Subject: Driverless pallet stacker for our halls

We make warehouse equipment, and our customers want a driverless stacker that takes pallets from the floor, carries them about 100 m and sets them on shelves up to 1,350 mm high. We expect to build 150 a year.

It carries 1,200 kg at a 600 mm load centre. Pallets are 1,200 x 800 x 144 mm, taken lengthways through two tunnels 227 mm wide and 100 mm high, 145 mm apart and open to the floor. They stand in rows with 50 mm gaps.

Limits: 1,900 mm long, 1,150 mm wide and 2,600 mm high with the forks down, and 1,450 mm turning radius. While it drives, nothing wider than 200 mm may stand above 1,800 mm, or it hides the mirrors at aisle crossings. The goods lifts carry 2,000 kg with the load aboard, so the truck may weigh 800 kg.

Floors are dry concrete with 8 mm joints and 3% ramps. Laden, it should do 1 m/s, and raise a full load to the top within 20 s. Reckon on 20 pallets an hour, two shifts, ten years, and four hours between charges.

The halls have laser reflectors between 2.1 and 2.6 m above the floor. The 24 V charging stations have two upright blades, 120 mm apart and centred 215 mm above the floor. ISO 3691-4 applies. One fitter with hand tools must reach the battery and fuses without raising the truck.

We are a steel fabrication shop. A truck should cost us under €30,000 to build, with at most €15,000 of special tooling in all. Our tumbler takes nothing over 300 mm; larger edges are finished by hand.

**Design reasoning**

**Standing up under 1,200 kg**

The first question is what keeps the truck upright. A counterbalanced truck would have its front wheels some 150 mm behind the fork heels, so the load pulls with 1,200 x 0.75 = 900 kg·m. An 800 kg truck would need its mass centre 1.1 m behind those wheels, and the length limit leaves only 750 mm behind the forks. Legs outside the pallet don't fit a 50 mm gap. So the legs go into the pallet's tunnels, and the forks lie over them like lids.

The tunnel then fixes most sizes. The forks are 180 wide at 380 centres, which leaves 27.5 mm to the pallet's middle board and 19.5 mm outside. Their top is 90 mm above the floor, 10 mm below the wood. Each leg is a solid S355 bar, 100 wide and 60 high, 4 mm below the fork's top sheet. A welded box would save mass but cost hours of welding, and the price aim decides for sawn bar.

With 1,001 mm from drive axle to roller centre, the rollers carry 11.4 kN, or 5.7 kN a leg. At the mast's rear flange that is 5.7 x 0.815 = 4.6 kN·m, and 77 MPa in the bar. The weld there is the real worry, so a 20 mm knee leads the moment up the mast rail round an unwelded 40 mm radius.

Each leg ends in a rocker with two 80 mm rollers, 92 mm apart. At 7° it takes an 11 mm step and lifts one roller to 86 mm, which is above the underside of the fork's sheet. Hence the window in each fork.

The forks are 6 mm S235, laser-cut and bent to a U, with a 12 x 50 bar inside each wall. Where the heel gussets end, half the load brings 5.9 x 0.42 = 2.5 kN·m, about 70 MPa. The tapered noses are investment-cast; their wax die is the main special tool.

**A mast that stays below the mirrors**

To lift a pallet off a 1,350 mm shelf, the forks must pass 1,450 mm; I want at least 1,500. On a fixed mast the carriage's upper rollers would then stand at 1,940 mm, above the mirror limit. A two-stage mast closes to 1,628 mm. The inner mast rises 760 mm, and two leaf chains over its sheaves raise the carriage as much again, so the forks reach 1,610 mm.

The rails are rolled S355 channel, 100 x 40 x 12, sawn to length. The load acts 670 mm from the chains and the carriage's rollers are 370 mm apart, so with the carriage's own weight each loaded roller presses with about 11 kN, and a rail sees about 90 MPa.

The chains and yoke fill the middle, so I put a 32 mm cylinder outside each rail. They lift twice the 1,328 kg of load and carriage, plus an 84 kg inner mast: 26.9 kN over 1,608 mm², or 16.7 MPa. Relief is at 21. The 25 mm rod is free over 790 mm and buckles at 62 kN; it carries 13.4. The pump's 5.4 l/min moves the forks at 110 mm/s. Each chain strand pulls 6.5 kN against a breaking load of 49.

**Turning at the end of the aisle**

Two fixed drive wheels, steered by their speed difference, would drag the load rollers sideways under 11.4 kN. One steered drive wheel that turns 90° each way lets the truck pivot about its rollers. The farthest bumper corner then sweeps 1,290 mm.

The laden truck is 1,880 kg. On 3%, with 2% rolling resistance, it needs 922 N. The 1.5 kW motor gives 4.6 N·m x 30 x 0.92 = 127 N·m; I rate it at 126, or 1,096 N at the 230 mm wheel, and 1,722 N at peak. The wheel carries roughly 4.9 kN beside two sprung castors, so peak pull asks for a friction of 0.35.

If the castors carry nothing, the wheel takes 7.1 kN. Turning its 75 mm tread on the spot then needs about 0.7 x 7,100 x 0.075 / 4 = 93 N·m. The servo, a 40:1 gearbox and a 5:1 gear pair give 200 N·m at 90°/s.

A bought slewing ring holds the drive unit under a 15 mm deck plate. The plate is machined after welding, in one set-up, because the ring's seat and both pinions must keep their 165 mm centres. The second pinion turns a safety encoder, which is compared with the servo's own count.

**Sheet, screws and wires**

At 150 a year the tooling limit rules out moulded covers, so they are laser-cut and bent from sheet, 3 mm for the skirt and 1.5 mm above it, and the two grilles are printed. The white front stands on two pins and lifts off once two M6 screws are out; they go in from the sides, through the grip pockets. Behind it are battery, isolator, fuses and brake release. The red band above comes off with four more screws and opens the upper row of electrics.

Motors, gearboxes, ring, cylinders, pump, rollers, scanners and controllers are bought as tested units. The navigation scanner stands on an 80 x 50 tube, with its window from 2,306 to 2,352 mm. Behind plastic funnels, the charging contacts sit 60 mm each side of the middle, 215 mm up.

Per hour, 20 pallets take about 0.6 kWh for lifting and driving, and the controls 0.2. The 25.6 V, 200 Ah battery holds 5.1 kWh, and 80% of that lasts five hours.

The drive unit's leads hang in loops from clamps under the battery shelf and twist as it steers. The fork cable runs over a pulley beside one chain, to a sprung grip. Steel pipes feed the cylinders.

Assembly follows the weldments. The chassis is welded and machined, then gets rollers, castors and the drive unit, which is raised from below. The carriage goes into the inner mast, and both are lowered into the outer one. Pump, battery, electrical plate and pole follow, then bumper, skirt, hood, band and front cover.

**Against the brief**

- Load 1,200 kg at 600 mm: to be tested with a proof load; the leg, rail and fork sections worked out above stay below 100 MPa. The rail flanges' own bending under the 11 kN rollers has still to be worked out.
- Pallet tunnels and row gaps: met in size, with 10 mm above the forks and 19.5 beside them; only forks and legs enter the row. Steering that closely is to be tested.
- Shelf at 1,350 mm: met in height, as the forks need 1,450 and reach 1,610. The legs must run in under the shelf: are all of yours open below, to 91 mm at least, for a roller on an 11 mm step?
- Full lift in 20 s: 14 s calculated, to be tested.
- Size: met, at 1,682 x 1,008 x 2,362 mm of 1,900 x 1,150 x 2,600.
- Mirror limit: met with the mast down, missed with it raised, while the truck creeps in and out at a high shelf. May it do so away from the crossings? Lowered, the mast head is at 1,628 mm; above 1,800 there are only the slim pole with its fittings, under 200 mm wide, and the tips of two thin antennas.
- Turning radius: met, 1,290 mm of 1,450.
- Mass: to be tested by weighing; I design to 680 kg.
- Speed: 1.2 m/s laden by calculation, to be tested.
- 20 pallets an hour: missed. Driving takes 150 of each 180 s (1.5 m/s empty), lifting 14 and three runs at 0.3 m/s 12, so 4 are left for lowering and turning. Do you accept fewer, or want a faster drive?
- Ramps: met in clearance, the climb to be tested. A 3% change of slope takes 8 mm of the 17 mm under the bumper.
- Joints of 8 mm: missed from a standstill, otherwise to be tested. The rockers take an 11 mm step while the truck rolls. From a standstill against an 8 mm edge, the two leading rollers need 2 x 2.85 x 0.75 = 4.3 kN, and the wheel pulls only 1.7. It must back off and take the edge at 0.3 m/s: that gives 85 J, and the lift takes 46. The controller has still to be taught this.
- Ten years is about 800,000 pallets. I estimate 1.5 million for the leg's weld; to be tested. The fork's and mast's welds, and the jolts at floor joints, must be reckoned too before release.
- Four hours between charges: five calculated, to be tested.
- Reflectors and charging blades: met in position, at 2,306 to 2,352 mm, and 120 mm apart at 215.
- Service access: met; two M6 screws free the front, and the battery at 778 mm and the fuses at 1,130 are within reach from the floor.
- ISO 3691-4: missed until a scanner guards the fork side; the rest is to be tested.
- Cost and tooling: not costed; prices for the bought units, the shop's hours and the wax die must settle both limits first. Sawn bar, bent sheet and bought units serve the aim; hand-brushing most of the large blanks works against it.

Some weak spots stay open. No safety scanner looks forks first, so that way is held to 0.3 m/s. One must guard it too, muted only at a pallet or shelf; where it sees past a load has to be worked out. The brake slows an empty truck at about 0.25 g, and it noses over at 0.33; with the mast up the limit falls to about 0.21 g, so speed is again held to 0.3 m/s. Even a dead stop from there can lift the mass centre by only 5 mm, and going over takes more than 20; a trial stop has to confirm it. With a full load at the top it tips sideways at about 7°, so lifting on ramps must be locked out, and the give of the sprung castors worked into that angle. The raised inner mast also takes part of the navigation scanner's rear view, so the reflectors left in sight must be counted at each high shelf.

The fork-side scanner isn't in the model that follows, which can't be released without it.

design.py (build123d, millimetres) builds the pieces and their assembly, and ends with product, the parts list, where each made piece names the folder of its shop programs. Its other words: bodies: what moves as one, the first standing still; joins: how the copies of a body hold; joints: a tree, each at 0 in the pose drawn; stops: copies that meet at the end of a range; couples: gears, screws, belts and cables; rolls: how it runs on the floor; springs: their two ends; cables: drawn only; order: each copy with the way it comes from, and how far; show: about six seconds of the product at work; along: threaded on before the wire is fixed; carries: the load of its use; yearly: how many are made in a year; spec: the ratings, loads, sizes and flows of such a product; drives: what moves each axis; tools: tool points with their payload; unit: two parts of one bought reducer or screw. Part 1 of 5:

FILE: design.py
"""Driverless pallet stacker for 1200 kg: one steered drive wheel, a two-stage mast on two side
cylinders, and forks that lie over wheeled legs. X runs along the forks; the body end is the front."""

import math

from build123d import *


SIDES = (-1, 1)  # near, far; the near copy of a pair is number 1
UP, DOWN, FORE, AFT = (0, 0, 1), (0, 0, -1), (-1, 0, 0), (1, 0, 0)
CLEAR = {3: 3.4, 4: 4.5, 5: 5.5, 6: 6.6, 8: 9, 10: 11, 12: 13.5, 16: 17.5}  # ISO 273 clearance holes
PITCH = {3: 0.5, 4: 0.7, 5: 0.8, 6: 1, 8: 1.25, 10: 1.5, 12: 1.75, 16: 2}
CLINCH = {5: (6.4, 8.7, 2), 6: (8.75, 11, 4)}  # self-clinching nuts: hole, body, height
LEAD_IN, PRESS = 0.5, 0.02  # chamfer of a seat; interference of a bearing's outer ring
EDGE_BREAK = 0.3  # laser-cut blanks are brushed, and the heavy plates that a hand meets are chamfered; the solids leave it out

# Skin
FRONT_X, REAR_X, SIDE_Y, CORNER = -417, -94, 410, 95
FRONT_Y, CORNER_X = SIDE_Y - CORNER, FRONT_X + CORNER
SKIN_T, SKIN_R, SKIRT_T, SKIRT_R = 1.5, 2, 3, 3
BASE_FRONT_Z, BASE_SIDE_Z, BASE_LEVEL, SKIN_GAP = 302, 335, 18, 1
BAND_Z, BAND_MID_Z, BAND_CORNER_Z, BAND_SIDE_Z = 1245, 1345, 1382, 1413
BAND_MID_Y, BAND_END_X, BAND_SINK, BAND_LAP = 193, -260, 6, 24
BROW_Z, BROW_SIDE_Z, HOOD_Z, HOOD_Y, HOOD_REAR_X, SHOULDER_X = 1437, 1457, 1598, 353, -200, -262
HOOD_TOP_X = FRONT_X + HOOD_Z - BROW_Z  # the hood slopes at 45 degrees
FLANK = ((REAR_X, 1040), (-110, 1066), (HOOD_REAR_X, 1490))  # rear edge of the side panel
EDGE_STRIP, EDGE_STRIP_T, EDGE_STRIP_Z = 18, 4, 40
SKIN_SCREWS = [(REAR_X - EDGE_STRIP / 2, 140 + 275 * k) for k in range(4)]  # the lowest holds the skirt
BAND_TOP_LAP, BAND_END_LAP, BAND_DROP = 7, 6, 12  # the band drops clear of the hood's lip and comes off forward
BAND_SCREW_U, BAND_SCREW_Z, BAND_FOOT, BAND_FOOT_Z = (0, 32), 1231, 50, (1175, 1205)  # its screws lie behind the cover's top edge
HIP_GAP, HIP_FLANGE, HIP_RELIEF = 2.5, 16, (5, 3)  # the cover lifts off; it parts from the side panels at the corners' creases
TAB_SHEET, TAB_FOOT, TAB_BREADTH, TAB_END = 2, 26, 30, 12  # brackets inside the skin
COVER_PIN_AT, COVER_PIN_HOLE, COVER_LIFT = (-395, 290), 11, 8
HOOD_TAB_AT, SIDE_TAB_AT = (312, 1566), (362, 390)
STRIP_Z, STRIP_LENGTH, STRIP_WIDTH = 802, 570, 27
STRIP_STUDS = ((-21, -255), (21, -85), (-21, 85), (21, 255))
DIFFUSER, LIGHT_BOARD, LIGHT_GAP = (56, 590, 3), (54, 560, 1.6), 10
LIGHT_PLUG, STRIP_LEDS, STRIP_LED_PITCH = (6, 272), 36, 15
GRILLE, GRILLE_Z, GRILLE_T = (92, 106), 1324, 5
GRILLE_SCREWS = [(u * 37, v * 44) for u in SIDES for v in SIDES]
FAN, FAN_BORE, FAN_PLATE_T, FAN_GUARD_T = (80, 80, 25), 76, 5, 1
FAN_SCREWS = [(u * 71.5 / 2, v * 71.5 / 2) for u in SIDES for v in SIDES]  # standard 80 mm fan
BLANK_AT, BLANK, BLANK_LAP = (-226, 1224), (50, 142), 6
LID_SCREWS = [(0, s * (BLANK[1] / 2 + 10)) for s in SIDES]  # the far oval is the lid of the charging inlet
GRIP_AT, GRIP, GRIP_DEPTH = (-157, 977), (24, 128), 22
POCKET_Y = SIDE_Y - SKIN_T - GRIP_DEPTH  # the cover's two screws go in from the sides, through the grip pockets' floors
STAY_HEIGHT, STAY_FOOT_U, STAY_FOOT_HEIGHT, STAY_LEAD = 26, (46, 62), 70, (16, 5)
STOP_AT, PANEL_HOLE = (-228, 1089), 22.3  # IEC 60947-5-1 mounting hole
BLOCK_X, BLOCK_Y, BLOCK_Z = -470, 130, (118, 340)
RECESS, RECESS_Z, CHARGE_SLOT, CHARGE_Y = (200, 150), 215, (22, 42), 60
CHARGE_STUD_Y, CHARGE_NOSE, CHARGE_LINING = 88, 4, 2  # the socket's noses line the slots
POD = ((FRONT_X, 318.2), (FRONT_X, 428), (-384, 461), (-350, 453), (-323, 411))
POD_Z, POD_TOP_Z, POD_FALL, POD_SLOT, POD_SLOT_Z = 94, 258, 0.85, (32, 13), 120
SCANNER, SCANNER_SHIFT, SCANNER_Z = (52, 66, 72), 32, 122
SCANNER_SCREWS = ((0, -20), (0, 20))
PENDANT_AT, PENDANT_SCREWS = (-250, 1462), ((-20, -20), (20, -20))

# Console
CONSOLE_X, CONSOLE_Z, CONSOLE_TOP_Z, CONSOLE_Y, CONSOLE_GAP = -394, 1503, 1628, (276, 310), 2
CONSOLE_TOP_X = CONSOLE_X + CONSOLE_TOP_Z - CONSOLE_Z
SCREEN, SCREEN_BODY, SCREEN_V = (258, 184, 6), (226, 150, 24), 118
SCREEN_SCREWS = [(u * 121, SCREEN_V + v * 60) for u in SIDES for v in SIDES]
BUTTON_U, BUTTON_V = (168, 242), (59, 130)
CONSOLE_POSTS, POST_THREAD = [(s * 205, v) for s in SIDES for v in (20, 142)], 14
POST_LENGTH = (CONSOLE_Z - CONSOLE_X - BROW_Z + FRONT_X) / math.sqrt(2) - SKIN_T
TOP_ROW_X, ANTENNA_Y, SOCKET_Y, ANTENNA_LENGTH = -228, 153, 204, 218
BEACON_AT, KEY_AT = (-224, -256), (-228, 276)
PLUG_WAY = 32  # holes in the hood for the plugs of the fittings above it

# Bumper
BUMPER_PATH = ((-95, 487), (-472, 487), (-535, 130))  # middle of the rubber edge, far half
BUMPER_BENDS, EDGE_WIDTH, EDGE_HEIGHT, EDGE_GRIP, BUMPER_T = (125, 400), 34, 34, 7, 4
BUMPER_SCREWS = [(-455, y) for y in (-300, -100, 100, 300)]
BUMPER_END = (-130, 430)  # a screw from below holds each end down

# Pole
POLE_X, POLE, POLE_WALL, POLE_R, POLE_TOP_Z, POLE_HOLE_Z = -207, (50, 80), 4, 6, 2196, 1700
FLANGE_T, POLE_CABLE_X, POLE_ENTRY_Z, MARKER_CABLE_V = 10, -219, 1465, -90
POLE_SCREWS = [(x, s * 60) for x in (-255, -215) for s in SIDES]
NAV_X, HEAD_T, LEVEL_Z, LEVEL_T = -262, 6, 2222, 10
BOND_AT = (-214, 2185)  # this screw bonds the scanner's screen to the pole
LEVEL_SCREWS = [(NAV_X + 62 * math.cos(math.radians(a)), 62 * math.sin(math.radians(a))) for a in (60, 180, 300)]
NAV_SCREWS = [(NAV_X + u * 24, v * 24) for u in SIDES for v in SIDES]
LED_BAR, LED_BAR_AT, LED_SCREW_V, LED_COUNT, LED_PITCH = (26, 262, 6), (-202, 2028), 123, 12, 19
BRACKET_T, BRACKET_Z, BRACKET_SCREW_Z, TILT_AT, TILT = 3, (2014, 2104), (2024, 2092), (-258, 2046), 33
HEAD_HOLE, HEAD_HOLE_Z = 18, sum(BRACKET_Z) / 2  # cable way behind the bracket
TILT_LOCK_R, TILT_LOCK_ANGLE, CARRIER_TOP = 18, 165, 18  # the screw in the arc slot
LAMP_SCREWS, EYE_U, EYE_SCREWS = ((-14, -14), (-14, 14)), -60, ((-58, -16), (-58, 16))

# Forks and legs
HEEL_X, FORK_LENGTH, FORK_Y, FORK_WIDTH, FORK_Z, FORK_HEIGHT = -20, 1150, 190, 180, 90, 70
FORK_T, FORK_R, WINDOW = 6, 8, (186, 80)
LOAD_CENTRE = 600  # from the heel to the middle of the pallet
NOSE_LENGTH, NOSE_SHOULDER, NOSE_TIP_Y, NOSE_HEIGHT, NOSE_RADII = 205, 70, 50, 36, (300, 56)
NOSE_X, TIP_SENSOR_Z = HEEL_X + FORK_LENGTH - NOSE_LENGTH, 65
GUSSET_T, GUSSET_LENGTH, GUSSET_TAIL_Z, GUSSET_R = 20, 180, 68, 32  # inside each wall of a fork's heel
SHANK, SHANK_Z, HEEL_NOTCH = 6, 200, (80, 16)  # the gussets rise through notches in the fork and run up the carriage plate
GUSSET_Y = FORK_WIDTH / 2 - FORK_T - GUSSET_T
STIFFENER, STIFFENER_Z = (12, 50, 720), 22  # runs on from each gusset
CONDUIT_D, CONDUIT_WALL, CONDUIT_R, CONDUIT_BEND, CONDUIT_HEEL, CONDUIT_END, CONDUIT_DIP = 10, 1.5, 30, 25, 92, 150, 9
HEEL_RIB, HEEL_RIB_Y, HEEL_WAY = (45, 20), (116, 274), (-49, 250)  # behind each gusset; the outer ribs clear the knees
LEG, LEG_Z, LEG_END_X = (100, 60), 20, 620  # solid bar
KNEE_T, KNEE_X, KNEE_Z, KNEE_R, KNEE_NECK, KNEE_TIP = 20, -42, 240, 40, 10, 6
CHEEK_X, CHEEK_T, LEG_NOSE = (500, 835), 15, (20, 40)
ROCKER_X, ROLLER_PITCH, ROLLER_D, ROLLER_WIDTH, ROCKER_T, ROCKER_Y = 721, 92, 80, 70, 12, 37.5
ROCKER_ABOVE, ROCKER_BELOW, SPRING_PIN = 20, 18, (5, 36)
BEARING, PIN_D, SPACER_D, SPACER_WALL, SPACER_T = (20, 47, 14), 19.97, 27, 3, 3  # 6204
BUSH_D, PULLER = 23, 8  # ISO 3547 bush on the rocker's pins, and the thread that draws them
ROLLER_Z = ROLLER_D / 2

# Chassis
FLOOR_Z, FLOOR_T, LIP_X, BAY_R = 20, 12, -475, 144
FLOOR_TOP = FLOOR_Z + FLOOR_T
DECK_Z, DECK_T, DECK_X, INSIDE_Y, DECK_HOLE = 305, 15, -408, 374, 160
DECK_TOP = DECK_Z + DECK_T
SCANNER_WAY, CHARGE_WAY, HEIGHT_WAY, EDGE_WAY = (-380, 262), (-366, 238), (-222, 150), (-395, 225)  # cable holes
PHOTOCELL_WAY, WAY_D, DRIVE_PLATE_Y, TOOL_WAY = (360, 460), 18, 210, 60
RIB_Y, RIB_T, FOOT_TIE = 182, 10, (40, 60)
WING_T, WING_Y, WING_Z = 8, (260, SIDE_Y + EDGE_STRIP_T), 1050
GUARD_T, GUARD_X, GUARD_Z, GUARD_SCREW = 6, -13, 450, (-38, 404)
SIDE_EYE, SIDE_EYE_Z = (37, 20, 160), 385
WALL_X, WALL_T, UPPER_WALL_Z = -204, 5, 1594
TIE_Z, TIE_T, TIE_X = 1390, 20, -275
TIE_TOP = TIE_Z + TIE_T
EYE_X, EYE_WIDTH, EYE_Y, EYE_T, EYE_Z, EYE_SLOT = -176, 40, 337, 15, 1706, (20, 44)
CASTOR_X, CASTOR_Y, CASTOR_Z, CASTOR_D, CASTOR_TRAIL, CASTOR_HOLE = -298, 288, 150, 100, 32, 180
CASTOR_BOLTS = [(u * 40, v * 50) for u in SIDES for v in SIDES]
PEDESTAL, PEDESTAL_T = (110, 168), 8
SHELF_Z, SHELF_T, SHELF_Y, POST, POST_WALL, POST_AT = 770, 8, 332, 30, 3, (-385, 208)

# Mast
MAST_X, RAIL, RAIL_WALL, OUTER_Y, INNER_Y = -144, (100, 40), 12, 280, 235
RAIL_FRONT = MAST_X - RAIL[0] / 2
OUTER_TOP, INNER_Z, STROKE = 1570, 90, 760
BEAM_Z, BEAM_T, BEAM_X, BEAM_Y = 1578, 50, (-178, -97), 368
POLE_CLEARANCE = 22  # the head beam is cut back behind the pole
MAST_ROLLER_Z, CARRIAGE_ROLLER_Z = (150, 760), (160, 530)
GUIDE_D, GUIDE_BORE, GUIDE_WIDTH, GUIDE_RING, STUB_SHOULDER, STUB_SPIGOT = 75.7, 35, 24, 17, 6, 20
SPIGOT_LENGTH, SPIGOT_SEAT, DRILL_POINT = 2.5, 3, 6  # the inner rails' seats are blind, so that the pads' track is whole
STUB_END = STUB_SHOULDER + GUIDE_RING + 4  # rollers are picked in steps of 0.3 to suit the rail
PAD_D, PAD_BORE, PAD_SHANK, PAD_PLAY, GUIDE_SHIM = 30, 17, 14, 0.3, 2  # 0 to 4 mm of shims set each pad to the rail's web
INNER_TIE, INNER_TIE_Z, MAST_STOP = (10, 80), 345, (20, 30)
CYLINDER_X, CYLINDER_Y, CYLINDER_Z, BARREL_D, BORE_D, ROD_D = -126, 349, 665, 40, 32, 25
GLAND_Z, FOOT_T, PORT_Z = (1492, 1548), 20, 13
STRAP_Z, STRAP_HEIGHT, STRAP_T, SADDLE_HEIGHT, STRAP_SCREW_Y = 1312, 64, 2, 40, 300
CHAIN_Y, CHAIN_R, CHAIN_PLATE, CHAIN_PIN, CHAIN_WAY = 135, 48, 15, 6, 22  # ISO 4347 leaf chain BL534, pitch 15.875
SHEAVE_X, SHEAVE_Z, SHEAVE_D, SHEAVE_WIDTH = -138, 1516, 96, 34
SHEAVE_BEARING = (20, 42, 30)  # SL04 5004, 49 kN static against 13 kN
FIXED_RUN_X, MOVING_RUN_X = SHEAVE_X - CHAIN_R, SHEAVE_X + CHAIN_R
LUG_T, LUG_GAP, AXLE_LENGTH, AXLE_WAY = 12, 36.4, 334, 25
LUG_YS = (CHAIN_Y - LUG_GAP / 2 - LUG_T, CHAIN_Y + LUG_GAP / 2)
PULLEY_Y, PULLEY_D, PULLEY_WIDTH, FORK_CABLE_D = 96, 104, 17, 6
PULLEY_PLAY = 1.1  # end play of the pulley and its sawn sleeve, which float between the welded lugs
CABLE_GRIP_Z, GRIP_SCREW_V, GRIP_HEIGHT = 1452, 11, 20
ANCHOR_STUD, CLEVIS, ANCHOR_EYE, ANCHOR_NUT, TAKE_UP = 75, 32, 24, 14.8, 20  # the carriage's anchors take up the chains' stretch
TAB_BOLT_X, TAB_T, TAB_WIDTH = (-222, -256), 20, 44

# Carriage
PLATE_T, PLATE_Y, PLATE_TOP, CHEEK_Y, CARRIAGE_CHEEK_T = 15, 285, 600, 190, 15
PLATE_X = HEEL_X - PLATE_T
YOKE_X, YOKE_Z, YOKE_T, WIRE_X = -130, 300, 20, -114
FORK_CABLE_AT, JUNCTION, JUNCTION_AT = (114, 77), (60, 70, 24), (60, 190)
FLAP_T, FLAP_Y, FLAP_FACE, FLAP_DROP, FLAP_LEAN, FLAP_SWING = 2, 289, 19, 446, 17, 15
FLAP_AT, FLAP_HOLE, FLAP_BAR_DROP, FLAP_BAR_D = (HEEL_X - PLATE_T / 2, 540), 8.3, 387, 12
VANE_Y, VANE_T, VANE_R, VANE_WIDTH, VANE_ANGLE, VANE_SLOT = -15, 3, 266, 24, 14, (44, 16)  # an arc about the flap's hinge
PALLET_SWITCH_Z, PALLET_LUG_Y, SWITCH_LENGTH, SWITCH_GAP = 275, 4, 50, 2
SWITCH_LUG, SWITCH_LUG_T, SWITCH_REACH = 30, 6, 16
SPRING_Y, SPRING_DROP, SPRING_D, SPRING_WIRE, SPRING_COILS, SPRING_FITTED, SPRING_FREE = -60, 130, 30, 2.5, 12, 105, 138
SEAT_T, SEAT_Z, SEAT_SCREW_Z = 3, 432, (452, 472)

# Drive and steering
STEER_X, WHEEL_D, WHEEL_WIDTH, STUD_CIRCLE, STUD_COUNT = -280, 230, 75, 72, 5
WHEEL_Z = WHEEL_D / 2
MODULE, RING_TEETH, PINION_TEETH, BACKLASH, RING_Z, RING_FACE = 2.5, 110, 22, 0.2, 272, 24
DOWEL_HOLE, DOWEL_DEPTH, MOTOR_PILOT = 8.02, 14, 90
DOWEL_ANGLE, DOWEL_SLOT = 150, (10, 8.05)  # the first dowel places the slewing ring; the second clocks it, in a slot that points at the first
RING_SEAT_D, RING_SEAT_DEPTH = 218, 1.5  # faced after welding
RING_TOP = DECK_Z + RING_SEAT_DEPTH
RING_RACE, RING_BOLT_R, FLANGE_BOLT_R, FLANGE_BOLT_ANGLES = 214, 94, 121, (0, 40, 140, 180, 240, 300)
PINION_ANGLE, PINION_Z, PINION_FACE, PINION_BORE, KEY, KEYWAY_TOP, WASHER = 115, 270, 27, 20, 6, 12.8, (32, 4)
PINION_R = MODULE * (RING_TEETH + PINION_TEETH) / 2
PINION_X, PINION_Y = STEER_X + PINION_R * math.cos(math.radians(PINION_ANGLE)), PINION_R * math.sin(math.radians(PINION_ANGLE))
HELICAL_RATIO, BEVEL_RATIO, PLANET_RATIO, LAYSHAFT_Y = 30 / 7, 7, 40, 70
MOTOR_D, MOTOR_LENGTH, MOTOR_BOLT_R, BRAKE_HEIGHT = 128, 230, 71.5, 44
PLANET_D, PLANET_LENGTH, PLANET_FLANGE, PLANET_PILOT, PLANET_BOLT_R, SERVO, SERVO_LENGTH = 80, 92, (82, 82, 8), 80, 50, 60, 135
SERVO_GLANDS, SERVO_PLUG, SERVO_GLAND = ((12, -14), (12, 0), (12, 14)), (-12, 0), (12, 12)  # three phases and the feedback
GLAND_X, GLAND_PITCH, GLAND_HEIGHT = -67, 16, 14  # on the traction motor's terminal box
ENCODER_PILOT, ENCODER_BOLT_R, ENCODER_BORE, ENCODER_REACH = 36, 24, 10, 30  # standard 58 mm clamping flange
ENCODER_PINION_Z, ENCODER_FACE, HUB, ENCODER_SHOULDER, ENCODER_WASHER = 283, 14, (28, 12), 14, (20, 3)
ENCODER_KEY, ENCODER_KEY_Z, ENCODER_KEYWAY_TOP = (3, 14), 300, 6.4  # DIN 6885
FLAG_Z, FLAG_R, FLAG_WIDTH, FLAG_T, FLAG_FOOT, FLAG_SCREW_Y, MOTOR_PAD_X = 338, 122, 16, 20, (14, 60), 20, -72
FLAG_SCREWS = [(s * FLAG_SCREW_Y, FLAG_Z + FLAG_T / 2) for s in SIDES]
LIMIT_X, LIMIT_Y = STEER_X + 16, 118  # the flag trips these switches at 94 degrees
STOP_POST_D, STOP_POST_R, STOP_POST_ANGLE = 20, 112, 68  # and meets these posts at 103
GEAR_GUARD, GEAR_GUARD_T, GEAR_GUARD_Z = ((-135, 60), (-192, 135)), 2, 165
FRONT_GUARD, RIB_NOTCH = ((-427, 45), (-392, 104)), 30  # the charging leads pass outside it, through the ribs' notches

# Power and control
BATTERY, BATTERY_ROD_Y, BATTERY_ROD_X, CLAMP_T = (190, 600, 275), 317, -290, 8
BATTERY_BOSS_D, BATTERY_BOSS_Y = 16, 260  # the clamp bar locates the battery by its two bosses
PUMP_AT, PUMP_Z, MANIFOLD, PUMP_BRACKET_T = (-285, 270), 530, (120, 120, 55), 8
PUMP_FOOT_SCREWS, PUMP_BOLT_U = ((-295, 180), (-255, 180)), 41
PUMP_PORTS, PUMP_POSTS_Z, UNION = ((-48, 48), (48, -48)), (120, 144), (17, 15)  # ISO 8434-1 unions for 8 mm pipe
PIPE_AT, PIPE_HOLE = (CYLINDER_Y, CYLINDER_Z + PORT_Z), 30  # hole in the bulkhead
PANEL_T, PANEL_Y, PANEL_Z = 8, 360, (1076, 1385)
PANEL_X = WALL_X - PANEL_T
PANEL_SCREWS = [(s * 348, z) for s in SIDES for z in (1088, 1371)]
LOWER_ROW, UPPER_ROW, UNIT_DEPTH, POST_HEIGHT = 1130, 1262, 55, 8  # both rows lie between the battery and the hood's lip
# A case: its size, then its terminal posts and its keyed sockets, each as (columns, rows, pitch of the rows, their middle), then its fins.
NONE, POST_PAIR, COIL = (0, 0, 0, 0), (1, 2, 44, 0), (1, 1, 0, 0)
UNITS = {  # on the electrical plate: place (y, z) and case
    "Converter-1": ((-324, UPPER_ROW), (60, 120, UNIT_DEPTH), (2, 1, 0, -42), (3, 1, 0, 12), 4),
    "Key relay-1": ((316, 1304), (38, 66, UNIT_DEPTH), POST_PAIR, (2, 1, 0, 0)),
    "Vehicle controller-1": ((-210, UPPER_ROW), (160, 120, UNIT_DEPTH), NONE, (7, 2, 42, -5), 14),
    "Steering driver-1": ((-74, UPPER_ROW), (104, 120, UNIT_DEPTH), (5, 1, 0, -42), (3, 2, 26, 3), 8),
    "Pump driver-1": ((34, UPPER_ROW), (104, 120, UNIT_DEPTH), (4, 1, 0, -42), (5, 1, 0, 12), 8),
    "Minus bar-1": ((118, UPPER_ROW), (56, 120, UNIT_DEPTH), (2, 4, 28, 0), NONE),
    "Traction driver-1": ((214, UPPER_ROW), (128, 120, UNIT_DEPTH), (5, 1, 0, -42), (4, 1, 0, 12), 10),
    "Loom socket-1": ((-322, LOWER_ROW), (44, 66, UNIT_DEPTH), NONE, (2, 3, 20, 0)),
    **{f"{name}-1": ((y, LOWER_ROW), (width, 66, UNIT_DEPTH), POST_PAIR, NONE) for name, y, width in (
        ("Steering fuse", -140, 26), ("Pump fuse", -104, 32), ("Traction fuse", -66, 32), ("Fuse holder", 110, 44), ("Control fuse", 151, 26), ("Key fuse", 183, 26), ("Charge fuse", 218, 32))},
    **{name: ((y, LOWER_ROW), (width, 66, UNIT_DEPTH), POST_PAIR, COIL) for name, y, width in (("Contactor-1", 52, 60), ("Contactor-2", -14, 60), ("Charge contactor-1", 284, 50))}}
BUS_BAR, BAR_END, POST_BOLT, POST_BOLT_DEPTH = (20, 5), 12, 8, 14  # tinned copper of 100 mm2, bolted to tapped posts
BARS = {  # the posts that a bar joins, lower (0) or upper (1), and their units from the near side on
    "Feed bar-1": (0, ("Contactor-1", "Fuse holder-1", "Control fuse-1", "Key fuse-1", "Charge fuse-1")),
    "Load bar-1": (0, ("Steering fuse-1", "Pump fuse-1", "Traction fuse-1", "Contactor-2")),
    "Link bar-1": (1, ("Contactor-2", "Contactor-1")), "Link bar-2": (1, ("Charge fuse-1", "Charge contactor-1"))}
SAFETY_AT, SAFETY = (-262, 535), ((136, 170, UNIT_DEPTH), NONE, (4, 5, 30, 0))  # on the bulkhead
HOOD_UNITS = {"Console box-1": ((-75, 5), (56, 190, 30), NONE, (2, 10, 18, 0)), "Radio-1": ((118, 5), (70, 100, 28), NONE, (1, 3, 30, 0))}  # under the console
INLET, INLET_AT, INLET_PITCH = (80, 55, 25), (360, 1205), 28.6  # SB175 housing
INLET_SCREWS = [(INLET_AT[0] - 20, INLET_AT[1] + s * INLET_PITCH / 2) for s in SIDES]
LID_SWITCH_Z, LID_LUG_Y = 1262, 364  # the switch sees the charging inlet's steel lid
LEAD_X, SMALL_LEAD_X, LEAD_Z, LOOP_Y = (-324, -313, -302), (-292, -284, -276), 761, 110  # the drive unit's leads under the shelf
LEAD_CLAMP, LEAD_CLAMP_Y, LEAD_CLAMP_SCREW_X, LEAD_WINDOW = (88, 18, 18), 185, (-338, -264), (62, 11)
BOARD, BOARD_AT, BOARD_GAP = (110, 84, 1.6), (-239, LOWER_ROW), 10
BOARD_SCREWS = [(u * 50, v * 37) for u in (-1, 0, 1) for v in SIDES]
BOARD_PLUGS = [(u, v * 33) for v in SIDES for u in (35, 15, -15, -35)]
# The inner tie covers the lower switch for the first 40 mm of the stroke, and the upper one for the last 10.
END_SWITCHES = ((-170, INNER_TIE_Z + 40), (-165, INNER_TIE_Z + INNER_TIE[1] + STROKE - 10))


# Places and sketches

def at(point, normal=UP, x_dir=None):
    """The place at point whose z points along normal."""
    return Plane(origin=point, x_dir=x_dir, z_dir=normal).location


def polar(r, angles, centre=(0, 0)):
    return [(centre[0] + r * math.cos(math.radians(a)), centre[1] + r * math.sin(math.radians(a))) for a in angles]


def both(half):
    """A whole outline from its half, mirrored in the second coordinate."""
    return [*half, *[(p[0], -p[1], *p[2:]) for p in reversed(half) if p[1]]]


def both_u(half):
    """A whole outline from its half, mirrored in the first coordinate."""
    return [*half, *[(-p[0], *p[1:]) for p in reversed(half) if p[0]]]


def flipped(facets):
    return [[(x, -y, z) for x, y, z in facet] for facet in facets]


def outline(points, plane=Plane.XY):
    """A polygon; a third number on a point rounds that corner."""
    flat = [p[:2] for p in points]
    if sum(a[0] * b[1] - b[0] * a[1] for a, b in zip(flat, flat[1:] + flat[:1])) < 0:
        flat.reverse()
    with BuildSketch(plane) as sketch:
        Polygon(*flat, align=None)
        for u, v, r in (p for p in points if len(p) == 3):
            fillet(sketch.vertices().sort_by_distance((u, v, 0))[0], r)
    return sketch.sketch


def turn(profile):
    """Revolves (radius, z) points about Z."""
    revolve(outline(profile, Plane.XZ), Axis.Z)


def holes(points, d, depth, plane=Plane.XY):
    """Round holes that start at the plane and run depth along its normal, or against it if negative."""
    with Locations(*[plane.location * Pos(u, v, depth / 2) for u, v in points]):
        Cylinder(d / 2, abs(depth), mode=Mode.SUBTRACT)


def cross_holes(points, d):
    """Holes along Y, right through, at (x, z)."""
    holes(points, d, 200, Plane.XZ.offset(-100))


def seats(points, d, depth, plane=Plane.XY):
    """Reamed or bored holes through a plate, with a lead-in at each end."""
    r = d / 2
    with BuildPart(mode=Mode.PRIVATE) as tool:
        turn([(0, 0), (r + LEAD_IN, 0), (r, LEAD_IN), (r, depth - LEAD_IN), (r + LEAD_IN, depth), (0, depth)])
    with Locations(*on(plane, points)):
        add(tool.part, mode=Mode.SUBTRACT)


def blind_threads(points, d, depth, plane):
    """Tapped holes whose core hole runs three pitches deeper."""
    holes(points, d, depth, plane)
    holes(points, d - PITCH[d], depth + math.copysign(3 * PITCH[d], depth), plane)


def pegs(points, d, height, plane=Plane.XY):
    with Locations(*[plane.location * Pos(u, v, height / 2) for u, v in points]):
        Cylinder(d / 2, abs(height))


def block(x, y, z, mode=Mode.ADD):
    """A box between the given pairs of coordinates."""
    with Locations(((x[0] + x[1]) / 2, (y[0] + y[1]) / 2, (z[0] + z[1]) / 2)):
        Box(abs(x[1] - x[0]), abs(y[1] - y[0]), abs(z[1] - z[0]), mode=mode)


def pad(size, r, plane=Plane.XY, mode=Mode.ADD):
    """A box with round upright edges that stands on the plane."""
    with BuildSketch(plane) as sketch:
        RectangleRounded(size[0], size[1], r)
    extrude(sketch.sketch, size[2], mode=mode)


def slot(length, width, depth, plane, angle=90, mode=Mode.SUBTRACT):
    with BuildSketch(plane) as sketch:
        SlotOverall(length, width, rotation=angle)
    extrude(sketch.sketch, depth, mode=mode)


def gear(teeth):
    """Involute spur outline, 20 degrees, with a tooth on +X."""
    r = MODULE * teeth / 2
    base, root, tip = r * math.cos(math.radians(20)), r - 1.25 * MODULE, r + MODULE
    involute = lambda radius: math.sqrt(max((radius / base) ** 2 - 1, 0)) - math.acos(min(base / radius, 1))
    half = lambda radius: math.degrees((math.pi * MODULE - BACKLASH) / (4 * r) + involute(r) - involute(radius))
    start, edges = max(base, root), []
    for k in range(teeth):
        spot = lambda radius, way, tooth=k: polar(radius, [360 * tooth / teeth + way * half(radius)])[0]
        for way in SIDES:
            edges.append(Edge.make_three_point_arc(spot(start, way), spot(r, way), spot(tip, way)))
            if start > root:
                edges.append(Edge.make_line(spot(root, way), spot(start, way)))
        edges += [Edge.make_line(spot(tip, -1), spot(tip, 1)), Edge.make_line(spot(root, 1), spot(root, -1, k + 1))]
    return Face(Wire(edges))


def folded(facets, t, r, inward, beside=()):
    """Sheet metal of thickness t behind flat faces. Each face is bent, at inside radius r, from the first
    earlier one that shares an edge with it; other shared edges, and those with the faces beside, are open
    corner seams. inward: the side of the first face on which the metal lies."""
    loops = [[Vector(p) for p in facet] for facet in (*facets, *beside)]
    rim = lambda loop: list(zip(loop, loop[1:] + loop[:1]))
    normal = lambda loop: sum((a.cross(b) for a, b in rim(loop)), Vector()).normalized()
    same = lambda e, f: (e[0] - f[0]).length + (e[1] - f[1]).length < 0.01
    if normal(loops[0]).dot(Vector(inward)) > 0:
        loops[0].reverse()
    setback, bends = {}, []
    for k, loop in enumerate(loops):
        if any(same(e, f) for earlier in loops[:min(k, len(facets))] for e in rim(earlier) for f in rim(loop)):
            loop.reverse()
        shared = [(j, m, n, e) for j in range(min(k, len(facets))) for m, e in enumerate(rim(loops[j]))
                  for n, f in enumerate(rim(loop)) if same(e, f[::-1])]
        for count, (j, m, n, (a, b)) in enumerate(shared):
            angle = normal(loops[j]).get_angle(normal(loop))
            convex = normal(loops[j]).cross(normal(loop)).dot(b - a) > 0
            bent = k < len(facets) and count == 0
            setback[j, m] = setback[k, n] = (t * convex + r * bent) * math.tan(math.radians(angle / 2)) + 0.02 * (not bent)
            if bent:
                bends.append((j, m, k, n, angle, convex))
    trimmed, solids = [], []
    for k, loop in enumerate(loops[:len(facets)]):
        out, corners = normal(loop), []
        ways = [(b - a).normalized() for a, b in rim(loop)]
        for m, p in enumerate(loop):
            before, after = setback.get((k, (m - 1) % len(loop)), 0), setback.get((k, m), 0)
            corners.append(p + (ways[m] * before - ways[m - 1] * after) / ways[m - 1].cross(ways[m]).dot(out))
        trimmed.append(rim(corners))
        solids.append(Solid.extrude(Face(Wire.make_polygon(corners)), out * -t))
    for j, m, k, n, angle, convex in bends:
        (a, b), (d, c), out = trimmed[j][m], trimmed[k][n], normal(loops[j])
        way = (b - a).normalized()
        p, q = a + way * max(0, (c - a).dot(way)), b + way * min(0, (d - b).dot(way))
        axis = Axis(p - out * (r + t), way) if convex else Axis(p + out * r, -way)
        solids.append(Solid.revolve(Face(Wire.make_polygon([p, q, q - out * t, p - out * t])), angle, axis))
    return solids[0].fuse(*solids[1:], tol=1e-4).clean()


def side_plane(s, y, x=0, z=0):
    """Upright plane along the truck at y on side s, facing outward, with v up."""
    return Plane((x, s * y, z), (-s, 0, 0), (0, s, 0))


def front_plane(x, y=0, z=0):
    """Upright plane across the truck, facing forward, with v up."""
    return Plane((x, y, z), (0, -1, 0), FORE)


def corner_plane(s, z, sink=0):
    """The middle of the body's corner chamfer on side s, facing outward, with v up."""
    return Plane((FRONT_X + CORNER / 2, s * (FRONT_Y + CORNER / 2), z), (-s, -1, 0), (-1, s, 0)).offset(-sink)


def on(plane, points=((0, 0),), lift=0, turned=False):
    """Places at points of a plane; turned ones face the other way."""
    return [plane.location * Pos(u, v, lift) * Rot(0, 180 * turned, 0) for u, v in points]


PANEL = Plane((CONSOLE_X, 0, CONSOLE_Z), (0, -1, 0), (-1, 0, 1))
CARRIER = Plane(Location((TILT_AT[0], 0, TILT_AT[1]), (0, -TILT, 0)))
FLAP = Plane(Location((FLAP_AT[0], 0, FLAP_AT[1]), (0, -FLAP_LEAN, 0)))
SPRING = Plane(FLAP.from_local_coords((FLAP_FACE - FLAP_T, SPRING_Y, -SPRING_DROP)), (0, 1, 0), -FLAP.x_dir)
HOOD_FACE = PANEL.offset(-POST_LENGTH - SKIN_T)
TILT_SCREWS = [(0, 0), *polar(TILT_LOCK_R, [TILT_LOCK_ANGLE])]
BUTTONS = [(s * u, v) for s in SIDES for u in BUTTON_U for v in BUTTON_V]
TOP_FITTINGS, ANTENNAS = [*both([(TOP_ROW_X, -SOCKET_Y)]), BEACON_AT, KEY_AT], both([(TOP_ROW_X, -ANTENNA_Y)])


def scanner_plane(s):
    return Plane(corner_plane(s, SCANNER_Z).location * Pos(-s * SCANNER_SHIFT, 0, 0))


# Covers, built where they stand on the truck

def shoulder_z():
    """Height at which the hood's flat corner facet meets the side."""
    a = Vector(FRONT_X, FRONT_Y, BROW_Z)
    n = (Vector(CORNER_X, SIDE_Y, BROW_SIDE_Z) - a).cross(Vector(HOOD_TOP_X, HOOD_Y, HOOD_Z) - a)
    return a.Z - (n.X * (SHOULDER_X - a.X) + n.Y * (SIDE_Y - a.Y)) / n.Z


def side_facets(s):
    hip_top, (deep, high) = BAND_FOOT_Z[0] - 2 * HIP_RELIEF[1], HIP_RELIEF
    side = [(CORNER_X, BASE_SIDE_Z), (REAR_X, BASE_SIDE_Z), *FLANK, (HOOD_REAR_X, shoulder_z()), (SHOULDER_X, shoulder_z()),
            (CORNER_X, BROW_SIDE_Z), (CORNER_X, BAND_SIDE_Z), (BAND_END_X, BAND_SIDE_Z), (BAND_END_X, BAND_Z), (CORNER_X, BAND_Z),
            (CORNER_X, hip_top + high), (CORNER_X + deep, hip_top + high), (CORNER_X + deep, hip_top), (CORNER_X, hip_top)]
    hip = [(CORNER_X, y, z) for y, z in ((SIDE_Y, BASE_SIDE_Z), (SIDE_Y - HIP_FLANGE, BASE_SIDE_Z), (SIDE_Y - HIP_FLANGE, hip_top), (SIDE_Y, hip_top))]
    facets = [[(x, SIDE_Y, z) for x, z in side], hip]
    return facets if s > 0 else flipped(facets)


def hood_facets():
    brow, top, rear = (FRONT_X, FRONT_Y, BROW_Z), (HOOD_TOP_X, HOOD_Y, HOOD_Z), (HOOD_REAR_X, HOOD_Y, HOOD_Z)
    shoulder = (SHOULDER_X, SIDE_Y, shoulder_z())
    notch_x, notch_y = POLE_X - POLE[0] / 2 - 2, POLE[1] / 2 + 3
    temple, hip = (FRONT_X, FRONT_Y, BAND_CORNER_Z), (CORNER_X, SIDE_Y, BROW_SIDE_Z)
    half = [[temple, (CORNER_X, SIDE_Y, BAND_SIDE_Z), hip, brow], [brow, hip, shoulder, top], [top, shoulder, (HOOD_REAR_X, SIDE_Y, shoulder_z()), rear]]
    return [both([brow, top]), both([top, rear, (HOOD_REAR_X, notch_y, HOOD_Z), (notch_x, notch_y, HOOD_Z)]),
            both([(FRONT_X, BAND_MID_Y, BAND_MID_Z), temple, brow]), *half, *flipped(half)]


def make_cover():
    """Lifts off for service, once the screw in each grip pocket is out."""
    nose, hip = (FRONT_X, FRONT_Y), (CORNER_X - HIP_GAP, SIDE_Y - HIP_GAP)
    notch_y, notch_z = BLOCK_Y + 2 * SKIN_GAP, BLOCK_Z[1] + 3 * SKIN_GAP
    front = both([(FRONT_X, notch_y, notch_z), (FRONT_X, notch_y, BASE_FRONT_Z), (*nose, BASE_FRONT_Z), (*nose, BAND_Z)])
    corner = [[(*nose, BASE_FRONT_Z), (CORNER_X - BASE_LEVEL, SIDE_Y - BASE_LEVEL, BASE_SIDE_Z), (*hip, BASE_SIDE_Z), (*hip, BAND_Z), (*nose, BAND_Z)]]
    with BuildPart() as cover:
        add(folded([front, *corner, *flipped(corner)], SKIN_T, SKIN_R, AFT))
        for s in SIDES:
            slot(STRIP_LENGTH, STRIP_WIDTH, -SKIN_T, corner_plane(s, STRIP_Z))
    return cover.part


def side_panel(s):
    with BuildPart() as panel:
        add(folded(side_facets(s), SKIN_T, SKIN_R, (0, -s, 0), beside=hood_facets()))
        slot(BLANK[1], BLANK[0], -SKIN_T, side_plane(s, SIDE_Y, *BLANK_AT))
        pad((*GRIP, -SKIN_T), 2, side_plane(s, SIDE_Y, *GRIP_AT), Mode.SUBTRACT)
        holes([(0, 0)], PANEL_HOLE, -SKIN_T, side_plane(s, SIDE_Y, *STOP_AT))
        holes([(-s * x, z) for x, z in SKIN_SCREWS[1:]], CLINCH[6][0], -SKIN_T, side_plane(s, SIDE_Y))
    return panel.part


def make_side_panel_right():
    return side_panel(-1)


def make_side_panel_left():
    with BuildPart() as panel:
        add(side_panel(1))
        holes(PENDANT_SCREWS, CLEAR[5], -SKIN_T, side_plane(1, SIDE_Y, *PENDANT_AT))
        holes([(0, -20)], 12, -SKIN_T, side_plane(1, SIDE_Y, *PENDANT_AT))
        holes(LID_SCREWS, CLINCH[5][0], -SKIN_T, side_plane(1, SIDE_Y, *BLANK_AT))
    return panel.part


def ears(size):
    """The two screw holes of a bought case, above and below it."""
    return [(0, s * (size[1] / 2 + 11)) for s in SIDES]


HOOD_UNIT_SCREWS = [(u + along, v) for (u, v), size, *_ in HOOD_UNITS.values() for _, along in ears(size)]


def make_hood():
    with BuildPart() as hood:
        add(folded(hood_facets(), SKIN_T, SKIN_R, DOWN, beside=[side_facets(s)[0] for s in SIDES]))
        holes(BUTTONS, 36, -SKIN_T, HOOD_FACE)
        holes(CONSOLE_POSTS, CLEAR[5], -SKIN_T, HOOD_FACE)
        holes(HOOD_UNIT_SCREWS, CLINCH[5][0], -SKIN_T, HOOD_FACE)
        pad((240, 110, -SKIN_T), 15, Plane(HOOD_FACE.location * Pos(0, 95, 0)), Mode.SUBTRACT)  # way for the screen's plugs
        holes(TOP_FITTINGS, PLUG_WAY, -SKIN_T, Plane.XY.offset(HOOD_Z))
        holes(ANTENNAS, 14, -SKIN_T, Plane.XY.offset(HOOD_Z))
    return hood.part


def skin_bracket(reach, hole):
    """An angle whose foot stands on Z and is spot-welded inside the skin; its leg lies along X, with a hole at reach."""
    y = TAB_BREADTH / 2
    with BuildPart() as bracket:
        add(folded([both([(0, y, 0), (reach + TAB_END, y, 0)]), both([(0, y, 0), (0, y, TAB_FOOT)])], TAB_SHEET, TAB_SHEET, UP))
        holes([(reach, 0)], hole, TAB_SHEET)
    return bracket.part


def make_cover_foot():
    return skin_bracket(COVER_PIN_AT[0] - FRONT_X - SKIN_T, COVER_PIN_HOLE)


def make_hood_tab():
    return skin_bracket(HOOD_Z - SKIN_T - HOOD_TAB_AT[1], CLINCH[6][0])


def make_side_tab():
    return skin_bracket(SIDE_Y - SKIN_T - SIDE_TAB_AT[0], CLEAR[6])


def along_corner(u, z, sink):
    """A point behind the far corner chamfer, u from its middle toward the side."""
    return tuple(corner_plane(1, z, sink).from_local_coords((-u, 0, 0)))


def make_cover_stay():
    """Reaches from the cover's corner to the back of a grip pocket; its tip is bent in to find its way. Drawn for the far side, about z = 0."""
    y, z, (near, far), wing = POCKET_Y - TAB_SHEET, STAY_HEIGHT / 2, STAY_FOOT_U, STAY_FOOT_HEIGHT / 2
    root, end = CORNER_X + SKIN_T * math.sqrt(2) - SIDE_Y + y, GRIP_AT[0] + TAB_END
    wall = lambda a, b: [(*a, -z), (*b, -z), (*b, z), (*a, z)]
    foot = [(root, y, z), *[along_corner(u, v, SKIN_T) for u, v in both([(near, z), (near, wing), (far, wing)])], (root, y, -z)]
    with BuildPart() as stay:
        add(folded([wall((root, y), (end, y)), wall((end, y), (end + STAY_LEAD[0], y - STAY_LEAD[1])), foot], TAB_SHEET, TAB_SHEET, (0, 1, 0)))
        holes([(0, 0)], CLINCH[6][0], TAB_SHEET, side_plane(1, y, GRIP_AT[0]))
    return stay.part


def band_screws(s):
    """The band's outer face at the corner on side s, and its screws in that plane."""
    return corner_plane(s, BAND_SCREW_Z, BAND_SINK), [(-s * u, 0) for u in BAND_SCREW_U]


def make_band():
    """Its top edge follows the hood's lip. It comes off after the cover, with speaker and fan, and opens the upper row of the electrics."""
    x, y, slide = FRONT_X + BAND_SINK, SIDE_Y - BAND_SINK, BAND_SINK * math.tan(math.radians(22.5))
    nose, hip, end = (x, FRONT_Y - slide), (CORNER_X + slide, y), (BAND_END_X + BAND_END_LAP, y)
    low, middle, corner, high = BAND_Z - BAND_LAP, *(z + BAND_TOP_LAP for z in (BAND_MID_Z, BAND_CORNER_Z, BAND_SIDE_Z))
    half = [[(*nose, low), (*hip, low), (*hip, high), (*nose, corner)], [(*hip, low), (*end, low + 3 * BAND_LAP // 4), (*end, high), (*hip, high)]]
    with BuildPart() as band:
        add(folded([both([(*nose, low), (*nose, corner), (x, BAND_MID_Y, middle)]), *half, *flipped(half)], SKIN_T, SKIN_R, AFT))
        for s in SIDES:
            face, screws = band_screws(s)
            holes(screws, CLEAR[5], -SKIN_T, face)
            holes([(0, 0)], 80, -SKIN_T, corner_plane(s, GRILLE_Z, BAND_SINK))
            holes(GRILLE_SCREWS, CLEAR[4], -SKIN_T, corner_plane(s, GRILLE_Z, BAND_SINK))
    return band.part


def make_band_bracket_left():
    """Its foot is spot-welded inside the side panel, below the band's way out."""
    sink, y, (low, high), top = BAND_SINK + SKIN_T, SIDE_Y - SKIN_T, BAND_FOOT_Z, BAND_SCREW_Z + TAB_END
    x, inner, outer = CORNER_X + sink * math.sqrt(2) - SKIN_T, BAND_SCREW_U[0] - TAB_END, BAND_SCREW_U[1] + TAB_END
    foot = [(x, y, low), (x + BAND_FOOT, y, low), (x + BAND_FOOT, y, high), (x, y, high)]
    flange = [(x, y, low), (x, y, high), *[along_corner(u, z, sink) for u, z in (
        (outer, high), (outer, top), (inner, top), (inner, BAND_SCREW_Z - TAB_END), (BAND_SCREW_U[1], low))]]
    face, screws = band_screws(1)
    with BuildPart() as bracket:
        add(folded([foot, flange], TAB_SHEET, TAB_SHEET, (0, -1, 0)))
        holes(screws, CLINCH[5][0], -TAB_SHEET, face.offset(-SKIN_T))
    return bracket.part


def make_band_bracket_right():
    with BuildPart() as bracket:
        add(mirror(make_band_bracket_left(), Plane.XZ, mode=Mode.PRIVATE))
    return bracket.part


def make_console():
    y = lambda x: CONSOLE_Y[0] + (CONSOLE_Y[1] - CONSOLE_Y[0]) * (x - CONSOLE_X) / (HOOD_REAR_X - CONSOLE_X)
    edge = lambda x, z: (x, y(x), z)
    slope = lambda across, rise: (CONSOLE_TOP_X + rise, across, CONSOLE_TOP_Z + rise)
    foot, knee = edge(CONSOLE_X, BROW_Z + CONSOLE_X - FRONT_X + 2 * CONSOLE_GAP), edge(CONSOLE_X, CONSOLE_Z)
    top, rear, tab = edge(CONSOLE_TOP_X, CONSOLE_TOP_Z), edge(HOOD_REAR_X, CONSOLE_TOP_Z), SCREEN[0] / 2
    panel = both([knee, top, slope(tab + 2, 0), slope(tab + 2, -4), slope(tab - 1, -4), slope(tab - 1, 20)])
    half = [[top, rear, (HOOD_REAR_X, tab + 2, CONSOLE_TOP_Z), slope(tab + 2, 0)],
            [knee, top, rear, edge(HOOD_REAR_X, HOOD_Z + CONSOLE_GAP), edge(HOOD_TOP_X - CONSOLE_GAP, HOOD_Z + CONSOLE_GAP), foot]]
    with BuildPart() as console:
        add(folded([panel, both([knee, foot]), *half, *flipped(half)], SKIN_T, SKIN_R, DOWN))
        pad((SCREEN_BODY[0] + 1, SCREEN_BODY[1] + 1, -SKIN_T), 3, Plane(PANEL.location * Pos(0, SCREEN_V, 0)), Mode.SUBTRACT)
        holes(SCREEN_SCREWS, CLEAR[4], -SKIN_T, PANEL)
        holes(BUTTONS, PANEL_HOLE, -SKIN_T, PANEL)
        holes(TOP_FITTINGS, PANEL_HOLE, -SKIN_T, Plane.XY.offset(CONSOLE_TOP_Z))
        holes(ANTENNAS, 12.2, -SKIN_T, Plane.XY.offset(CONSOLE_TOP_Z))
    return console.part

def make_skirt():
    nose, hip = (FRONT_X, FRONT_Y), (CORNER_X, SIDE_Y)
    front_z, side_z, bay_y, bay_z = BASE_FRONT_Z - SKIN_GAP, BASE_SIDE_Z - SKIN_GAP, BLOCK_Y - 6, BLOCK_Z[0] + 6
    front = both([(*nose, FLOOR_TOP), (*nose, front_z), (FRONT_X, bay_y, front_z), (FRONT_X, bay_y, bay_z)])
    half = [[(*nose, FLOOR_TOP), (*hip, FLOOR_TOP), (*hip, side_z), (CORNER_X - BASE_LEVEL, SIDE_Y - BASE_LEVEL, side_z), (*nose, front_z)],
            [(*hip, FLOOR_TOP), (REAR_X, SIDE_Y, FLOOR_TOP), (REAR_X, SIDE_Y, side_z), (*hip, side_z)]]
    with BuildPart() as skirt:
        add(folded([front, *half, *flipped(half)], SKIRT_T, SKIRT_R, AFT))
        holes(SKIN_SCREWS[:1], CLINCH[6][0], 2 * SIDE_Y, Plane.XZ.offset(-SIDE_Y))
        for s in SIDES:
            holes(SCANNER_SCREWS, CLEAR[5], -SKIRT_T, scanner_plane(s))
            holes([(0, 0)], 14, -SKIRT_T, scanner_plane(s))
    return skirt.part


def pod_height(x, y):
    """Underside of the pod's roof, which falls away from the corner chamfer."""
    return POD_TOP_Z - POD_FALL * (y - x - FRONT_Y + FRONT_X) / math.sqrt(2)


def make_pod_left():
    top = [pod_height(*p) - 0.7 * (k > 2) for k, p in enumerate(POD)]
    walls = [[(*POD[k], POD_Z), (*POD[k + 1], POD_Z), (*POD[k + 1], top[k + 1]), (*POD[k], top[k])] for k in (1, 0, 2, 3)]
    tip = (Vector(*POD[1], POD_SLOT_Z) + Vector(*POD[2], POD_SLOT_Z)) / 2
    with BuildPart() as pod:
        add(folded(walls, SKIRT_T, SKIRT_R, AFT))
        slot(*POD_SLOT, -SKIRT_T, Plane(tip, (-1, -1, 0), (-1, 1, 0)), angle=0)
    return pod.part


def make_pod_right():
    with BuildPart() as pod:
        add(mirror(make_pod_left(), Plane.XZ, mode=Mode.PRIVATE))
    return pod.part


def roof_plane(s):
    return Plane((FRONT_X, s * FRONT_Y, POD_TOP_Z), (1, s, 0), (-POD_FALL, s * POD_FALL, math.sqrt(2)))


def make_pod_roof():
    corners = [roof_plane(1).to_local_coords(Vector(x, y, pod_height(x, y))) for x, y in ((FRONT_X, FRONT_Y), *POD[1:-1], (CORNER_X, SIDE_Y))]
    with BuildPart() as roof:
        extrude(outline([(p.X, p.Y) for p in corners]), SKIRT_T)
    return roof.part


def make_front_block():
    face = [(BLOCK_X, y, z) for y, z in both_u([(BLOCK_Y, BLOCK_Z[0]), (BLOCK_Y, BLOCK_Z[1])])]
    walls = [[a, b, (FRONT_X, *b[1:]), (FRONT_X, *a[1:])] for a, b in zip(face, face[1:] + face[:1])]
    with BuildPart() as front_block:
        add(folded([face, *walls], SKIRT_T, SKIRT_R, AFT))
        pad((*RECESS, -SKIRT_T), 4, front_plane(BLOCK_X, 0, RECESS_Z), Mode.SUBTRACT)
    return front_block.part


def make_charge_plate():
    with BuildPart() as plate:
        pad((RECESS[0] + 20, RECESS[1] + 20, SKIRT_T), 4)
        for s in SIDES:
            slot(CHARGE_SLOT[1] + 1, CHARGE_SLOT[0] + 1, SKIRT_T, Plane.XY.shift_origin((s * CHARGE_Y, 0, 0)))
    return plate.part


def make_side_blank():
    """Shuts the oval cut-out in the near side panel."""
    with BuildPart() as blank:
        slot(BLANK[1] + 2 * BLANK_LAP, BLANK[0] + 2 * BLANK_LAP, SKIN_T, Plane.XY, mode=Mode.ADD)
    return blank.part


def make_charge_lid():
    with BuildPart() as lid:
        slot(2 * (LID_SCREWS[1][1] + TAB_END), BLANK[0] + 2 * BLANK_LAP, SKIN_T, Plane.XY, mode=Mode.ADD)
        holes(LID_SCREWS, CLEAR[5], SKIN_T)
    return lid.part


def make_grip_pocket():
    u, v = GRIP[0] / 2 + SKIN_T, GRIP[1] / 2 + SKIN_T
    floor = [(a, b, -GRIP_DEPTH) for a, b in both([(-u, v), (u, v)])]
    walls = [[a, b, (*b[:2], 0), (*a[:2], 0)] for a, b in zip(floor, floor[1:] + floor[:1])]
    with BuildPart() as pocket:
        add(folded([floor, *walls], SKIN_T, SKIN_R, UP))
        holes([(0, 0)], CLEAR[6], SKIN_T, Plane.XY.offset(-GRIP_DEPTH))
    return pocket.part


def make_console_post():
    with BuildPart() as post:
        turn([(2.1, 0), (5.5, 0), (6, 0.5), (6, POST_LENGTH - 0.5), (5.5, POST_LENGTH), (2.5, POST_LENGTH), (2.5, POST_LENGTH - POST_THREAD), (2.1, POST_LENGTH - POST_THREAD)])
    return post.part


def make_strip_frame():
    """Carries the light strip's studs, so that none marks the cover's face."""
    with BuildPart() as frame:
        pad((DIFFUSER[0] + 14, DIFFUSER[1] + 14, SKIN_T), 6)
        slot(STRIP_LENGTH, STRIP_WIDTH, SKIN_T, Plane.XY)
        holes(STRIP_STUDS, 4, SKIN_T)
    return frame.part


def make_fan_plate():
    with BuildPart() as plate:
        pad((*GRILLE, FAN_PLATE_T), 5)
        holes([(0, 0)], FAN_BORE, FAN_PLATE_T)
        holes([*GRILLE_SCREWS, *FAN_SCREWS], 4, FAN_PLATE_T)
    return plate.part


def make_diffuser():
    with BuildPart() as diffuser:
        pad(DIFFUSER, 6)
        holes(STRIP_STUDS, CLEAR[4], DIFFUSER[2])
    return diffuser.part


def make_grille():
    with BuildPart() as grille:
        pad((*GRILLE, GRILLE_T), 5)
        field = both_u([(26, -48), (41, -32), (41, 32), (26, 48)])
        extrude(outline(field, Plane.XY.offset(GRILLE_T)), -2, mode=Mode.SUBTRACT)
        with BuildSketch():
            for r in range(36, 12, -6):
                Circle(r + 3.5)
                Circle(r, mode=Mode.SUBTRACT)
            with PolarLocations(0, 4, 45, 180):
                Rectangle(90, 3, mode=Mode.SUBTRACT)
        extrude(amount=GRILLE_T, mode=Mode.SUBTRACT)
        pegs([(0, 0)], 32, GRILLE_T)
        holes(GRILLE_SCREWS, CLEAR[4], GRILLE_T)
    return grille.part


def bumper_line(inset=0):
    """Corner points and radii of a line that runs inset inside the middle of the bumper edge."""
    (end, side), (x1, _), (front, y2) = BUMPER_PATH
    slant = math.atan2(x1 - front, side - y2)
    return both([(end, side - inset), (x1 + inset * math.tan(math.pi / 4 - slant / 2), side - inset, BUMPER_BENDS[0] - inset),
                 (front + inset, y2 - inset * math.tan(slant / 2), BUMPER_BENDS[1] - inset)])


def make_bumper_plate():
    inner = both([(BUMPER_PATH[0][0], SIDE_Y + 2), (CORNER_X - 1, SIDE_Y + 2), (FRONT_X - 2, FRONT_Y + 1)])
    with BuildPart() as plate:
        extrude(outline([*bumper_line(EDGE_WIDTH / 2 - EDGE_GRIP), *reversed(inner)]), BUMPER_T)
        holes(BUMPER_SCREWS, CLEAR[8], BUMPER_T)
        holes(both([BUMPER_END]), 4, BUMPER_T)
    return plate.part


def make_bumper_edge():
    path = outline(bumper_line()).wire()
    with BuildPart() as edge:
        with BuildSketch(Plane((*BUMPER_PATH[0], 0), (0, -1, 0), FORE)):
            RectangleRounded(EDGE_WIDTH, EDGE_HEIGHT, 12)
            with Locations((EDGE_WIDTH / 2, 0)):
                Rectangle(2 * EDGE_GRIP, BUMPER_T, mode=Mode.SUBTRACT)
        sweep(path=Wire(path.edges().sort_by(Axis.X)[:-1]))
    return edge.part


# Pole

def make_pole():
    foot, front = TIE_TOP + FLANGE_T, front_plane(-POLE[0] / 2, 0, -TIE_TOP - FLANGE_T)
    with BuildPart() as pole:
        with BuildSketch():
            RectangleRounded(*POLE, POLE_R)
            RectangleRounded(POLE[0] - 2 * POLE_WALL, POLE[1] - 2 * POLE_WALL, POLE_R - POLE_WALL, mode=Mode.SUBTRACT)
        extrude(amount=POLE_TOP_Z - foot)
        holes([(0, z) for z in BRACKET_SCREW_Z], 4, -POLE_WALL, front)
        holes([(0, POLE_HOLE_Z)], 14, -POLE_WALL, front)
        holes([(0, HEAD_HOLE_Z)], HEAD_HOLE, -POLE_WALL, front)
        holes([(0, POLE_ENTRY_Z)], 25, -POLE_WALL, front)
        holes([(0, 0)], 4, -POLE_WALL, side_plane(-1, POLE[1] / 2, BOND_AT[0] - POLE_X, BOND_AT[1] - foot))
        for s in SIDES:
            side = side_plane(s, POLE[1] / 2, LED_BAR_AT[0] - POLE_X, LED_BAR_AT[1] - foot)
            holes(both([(0, LED_SCREW_V)]), 4, -POLE_WALL, side)
            holes([(0, MARKER_CABLE_V)], 10, -POLE_WALL, side)
    return pole.part


def make_pole_flange():
    with BuildPart() as flange:
        extrude(outline(both([(TIE_X + 5, 75, 6), (POLE_X + POLE[0] / 2, 75, 6)])), FLANGE_T)
        holes(POLE_SCREWS, CLEAR[8], FLANGE_T)
    return flange.part


def make_head_plate():
    """Flush with the pole's back, where the mast passes."""
    with BuildPart() as plate:
        with BuildSketch():
            with Locations((NAV_X, 0)):
                Circle(72)
            with Locations((POLE_X + POLE[0] / 2, 0)):
                RectangleRounded(POLE[0] + 3, POLE[1] + 6, 5, align=(Align.MAX, Align.CENTER))
        extrude(amount=HEAD_T)
        holes(LEVEL_SCREWS, 5, HEAD_T)
        holes([(POLE_CABLE_X, 0)], 14, HEAD_T)
    return plate.part


def make_levelling_plate():
    with BuildPart() as plate:
        with BuildSketch():
            with Locations((NAV_X, 0)):
                Circle(63)
            with Locations(*LEVEL_SCREWS):
                Circle(11)
        extrude(amount=LEVEL_T)
        holes(LEVEL_SCREWS, CLEAR[5], LEVEL_T)
        holes(NAV_SCREWS, CLEAR[5], LEVEL_T)
        holes([(POLE_CABLE_X, 0)], 12, LEVEL_T)
    return plate.part


def make_head_bracket():
    """Origin on the tilt axis."""
    x, y = POLE_X - POLE[0] / 2 - TILT_AT[0], POLE[1] / 2 + 1
    z0, z1 = (z - TILT_AT[1] for z in BRACKET_Z)
    cheek = [(x, y, z0), (x, y, z1), (x - 24, y, z1), (x - 24, y, 28), *[(u, y, v) for u, v in polar(28, range(105, 260, 15))], (x - 24, y, z0)]
    with BuildPart() as bracket:
        add(folded([both([(x, y, z0), (x, y, z1)]), cheek, *flipped([cheek])], BRACKET_T, BRACKET_T, FORE))
        holes([(0, z - TILT_AT[1]) for z in BRACKET_SCREW_Z], CLEAR[4], BRACKET_T, front_plane(x))
        holes([(0, HEAD_HOLE_Z - TILT_AT[1])], HEAD_HOLE, BRACKET_T, front_plane(x))
        holes([(0, 0)], CLEAR[5], 2 * y, Plane.XZ.offset(-y))
        with BuildSketch(Plane.XZ):
            with BuildLine(mode=Mode.PRIVATE):
                arc = CenterArc((0, 0), TILT_LOCK_R, TILT_LOCK_ANGLE + TILT - 45, 70)
            SlotArc(arc, CLEAR[5])
        extrude(amount=y, both=True, mode=Mode.SUBTRACT)
    return bracket.part


def make_head_carrier():
    """Origin on the tilt axis; the lamp stands on its top and the obstacle scanner hangs under it."""
    y, top = POLE[1] / 2 + 1 - BRACKET_T, CARRIER_TOP
    cheek = [(-68, y, top), (2, y, top), (9, y, 2), (9, y, -9), (-8, y, -19), (-28, y, -19), (-40, y, -2), (-68, y, -2)]
    with BuildPart() as carrier:
        add(folded([both(cheek[:2]), cheek, *flipped([cheek])], BRACKET_T, BRACKET_T, DOWN))
        cross_holes(TILT_SCREWS, CLINCH[5][0])
        holes([*LAMP_SCREWS, *EYE_SCREWS], CLEAR[4], -BRACKET_T, Plane.XY.offset(top))
    return carrier.part


# Chassis. Plates lie on XY, drawn in the truck's own two coordinates.

def channel():
    w, h, t = RAIL[0] / 2, RAIL[1], RAIL_WALL
    return outline(both_u([(w, 0), (w, h), (w - t, h), (w - t, t)]))
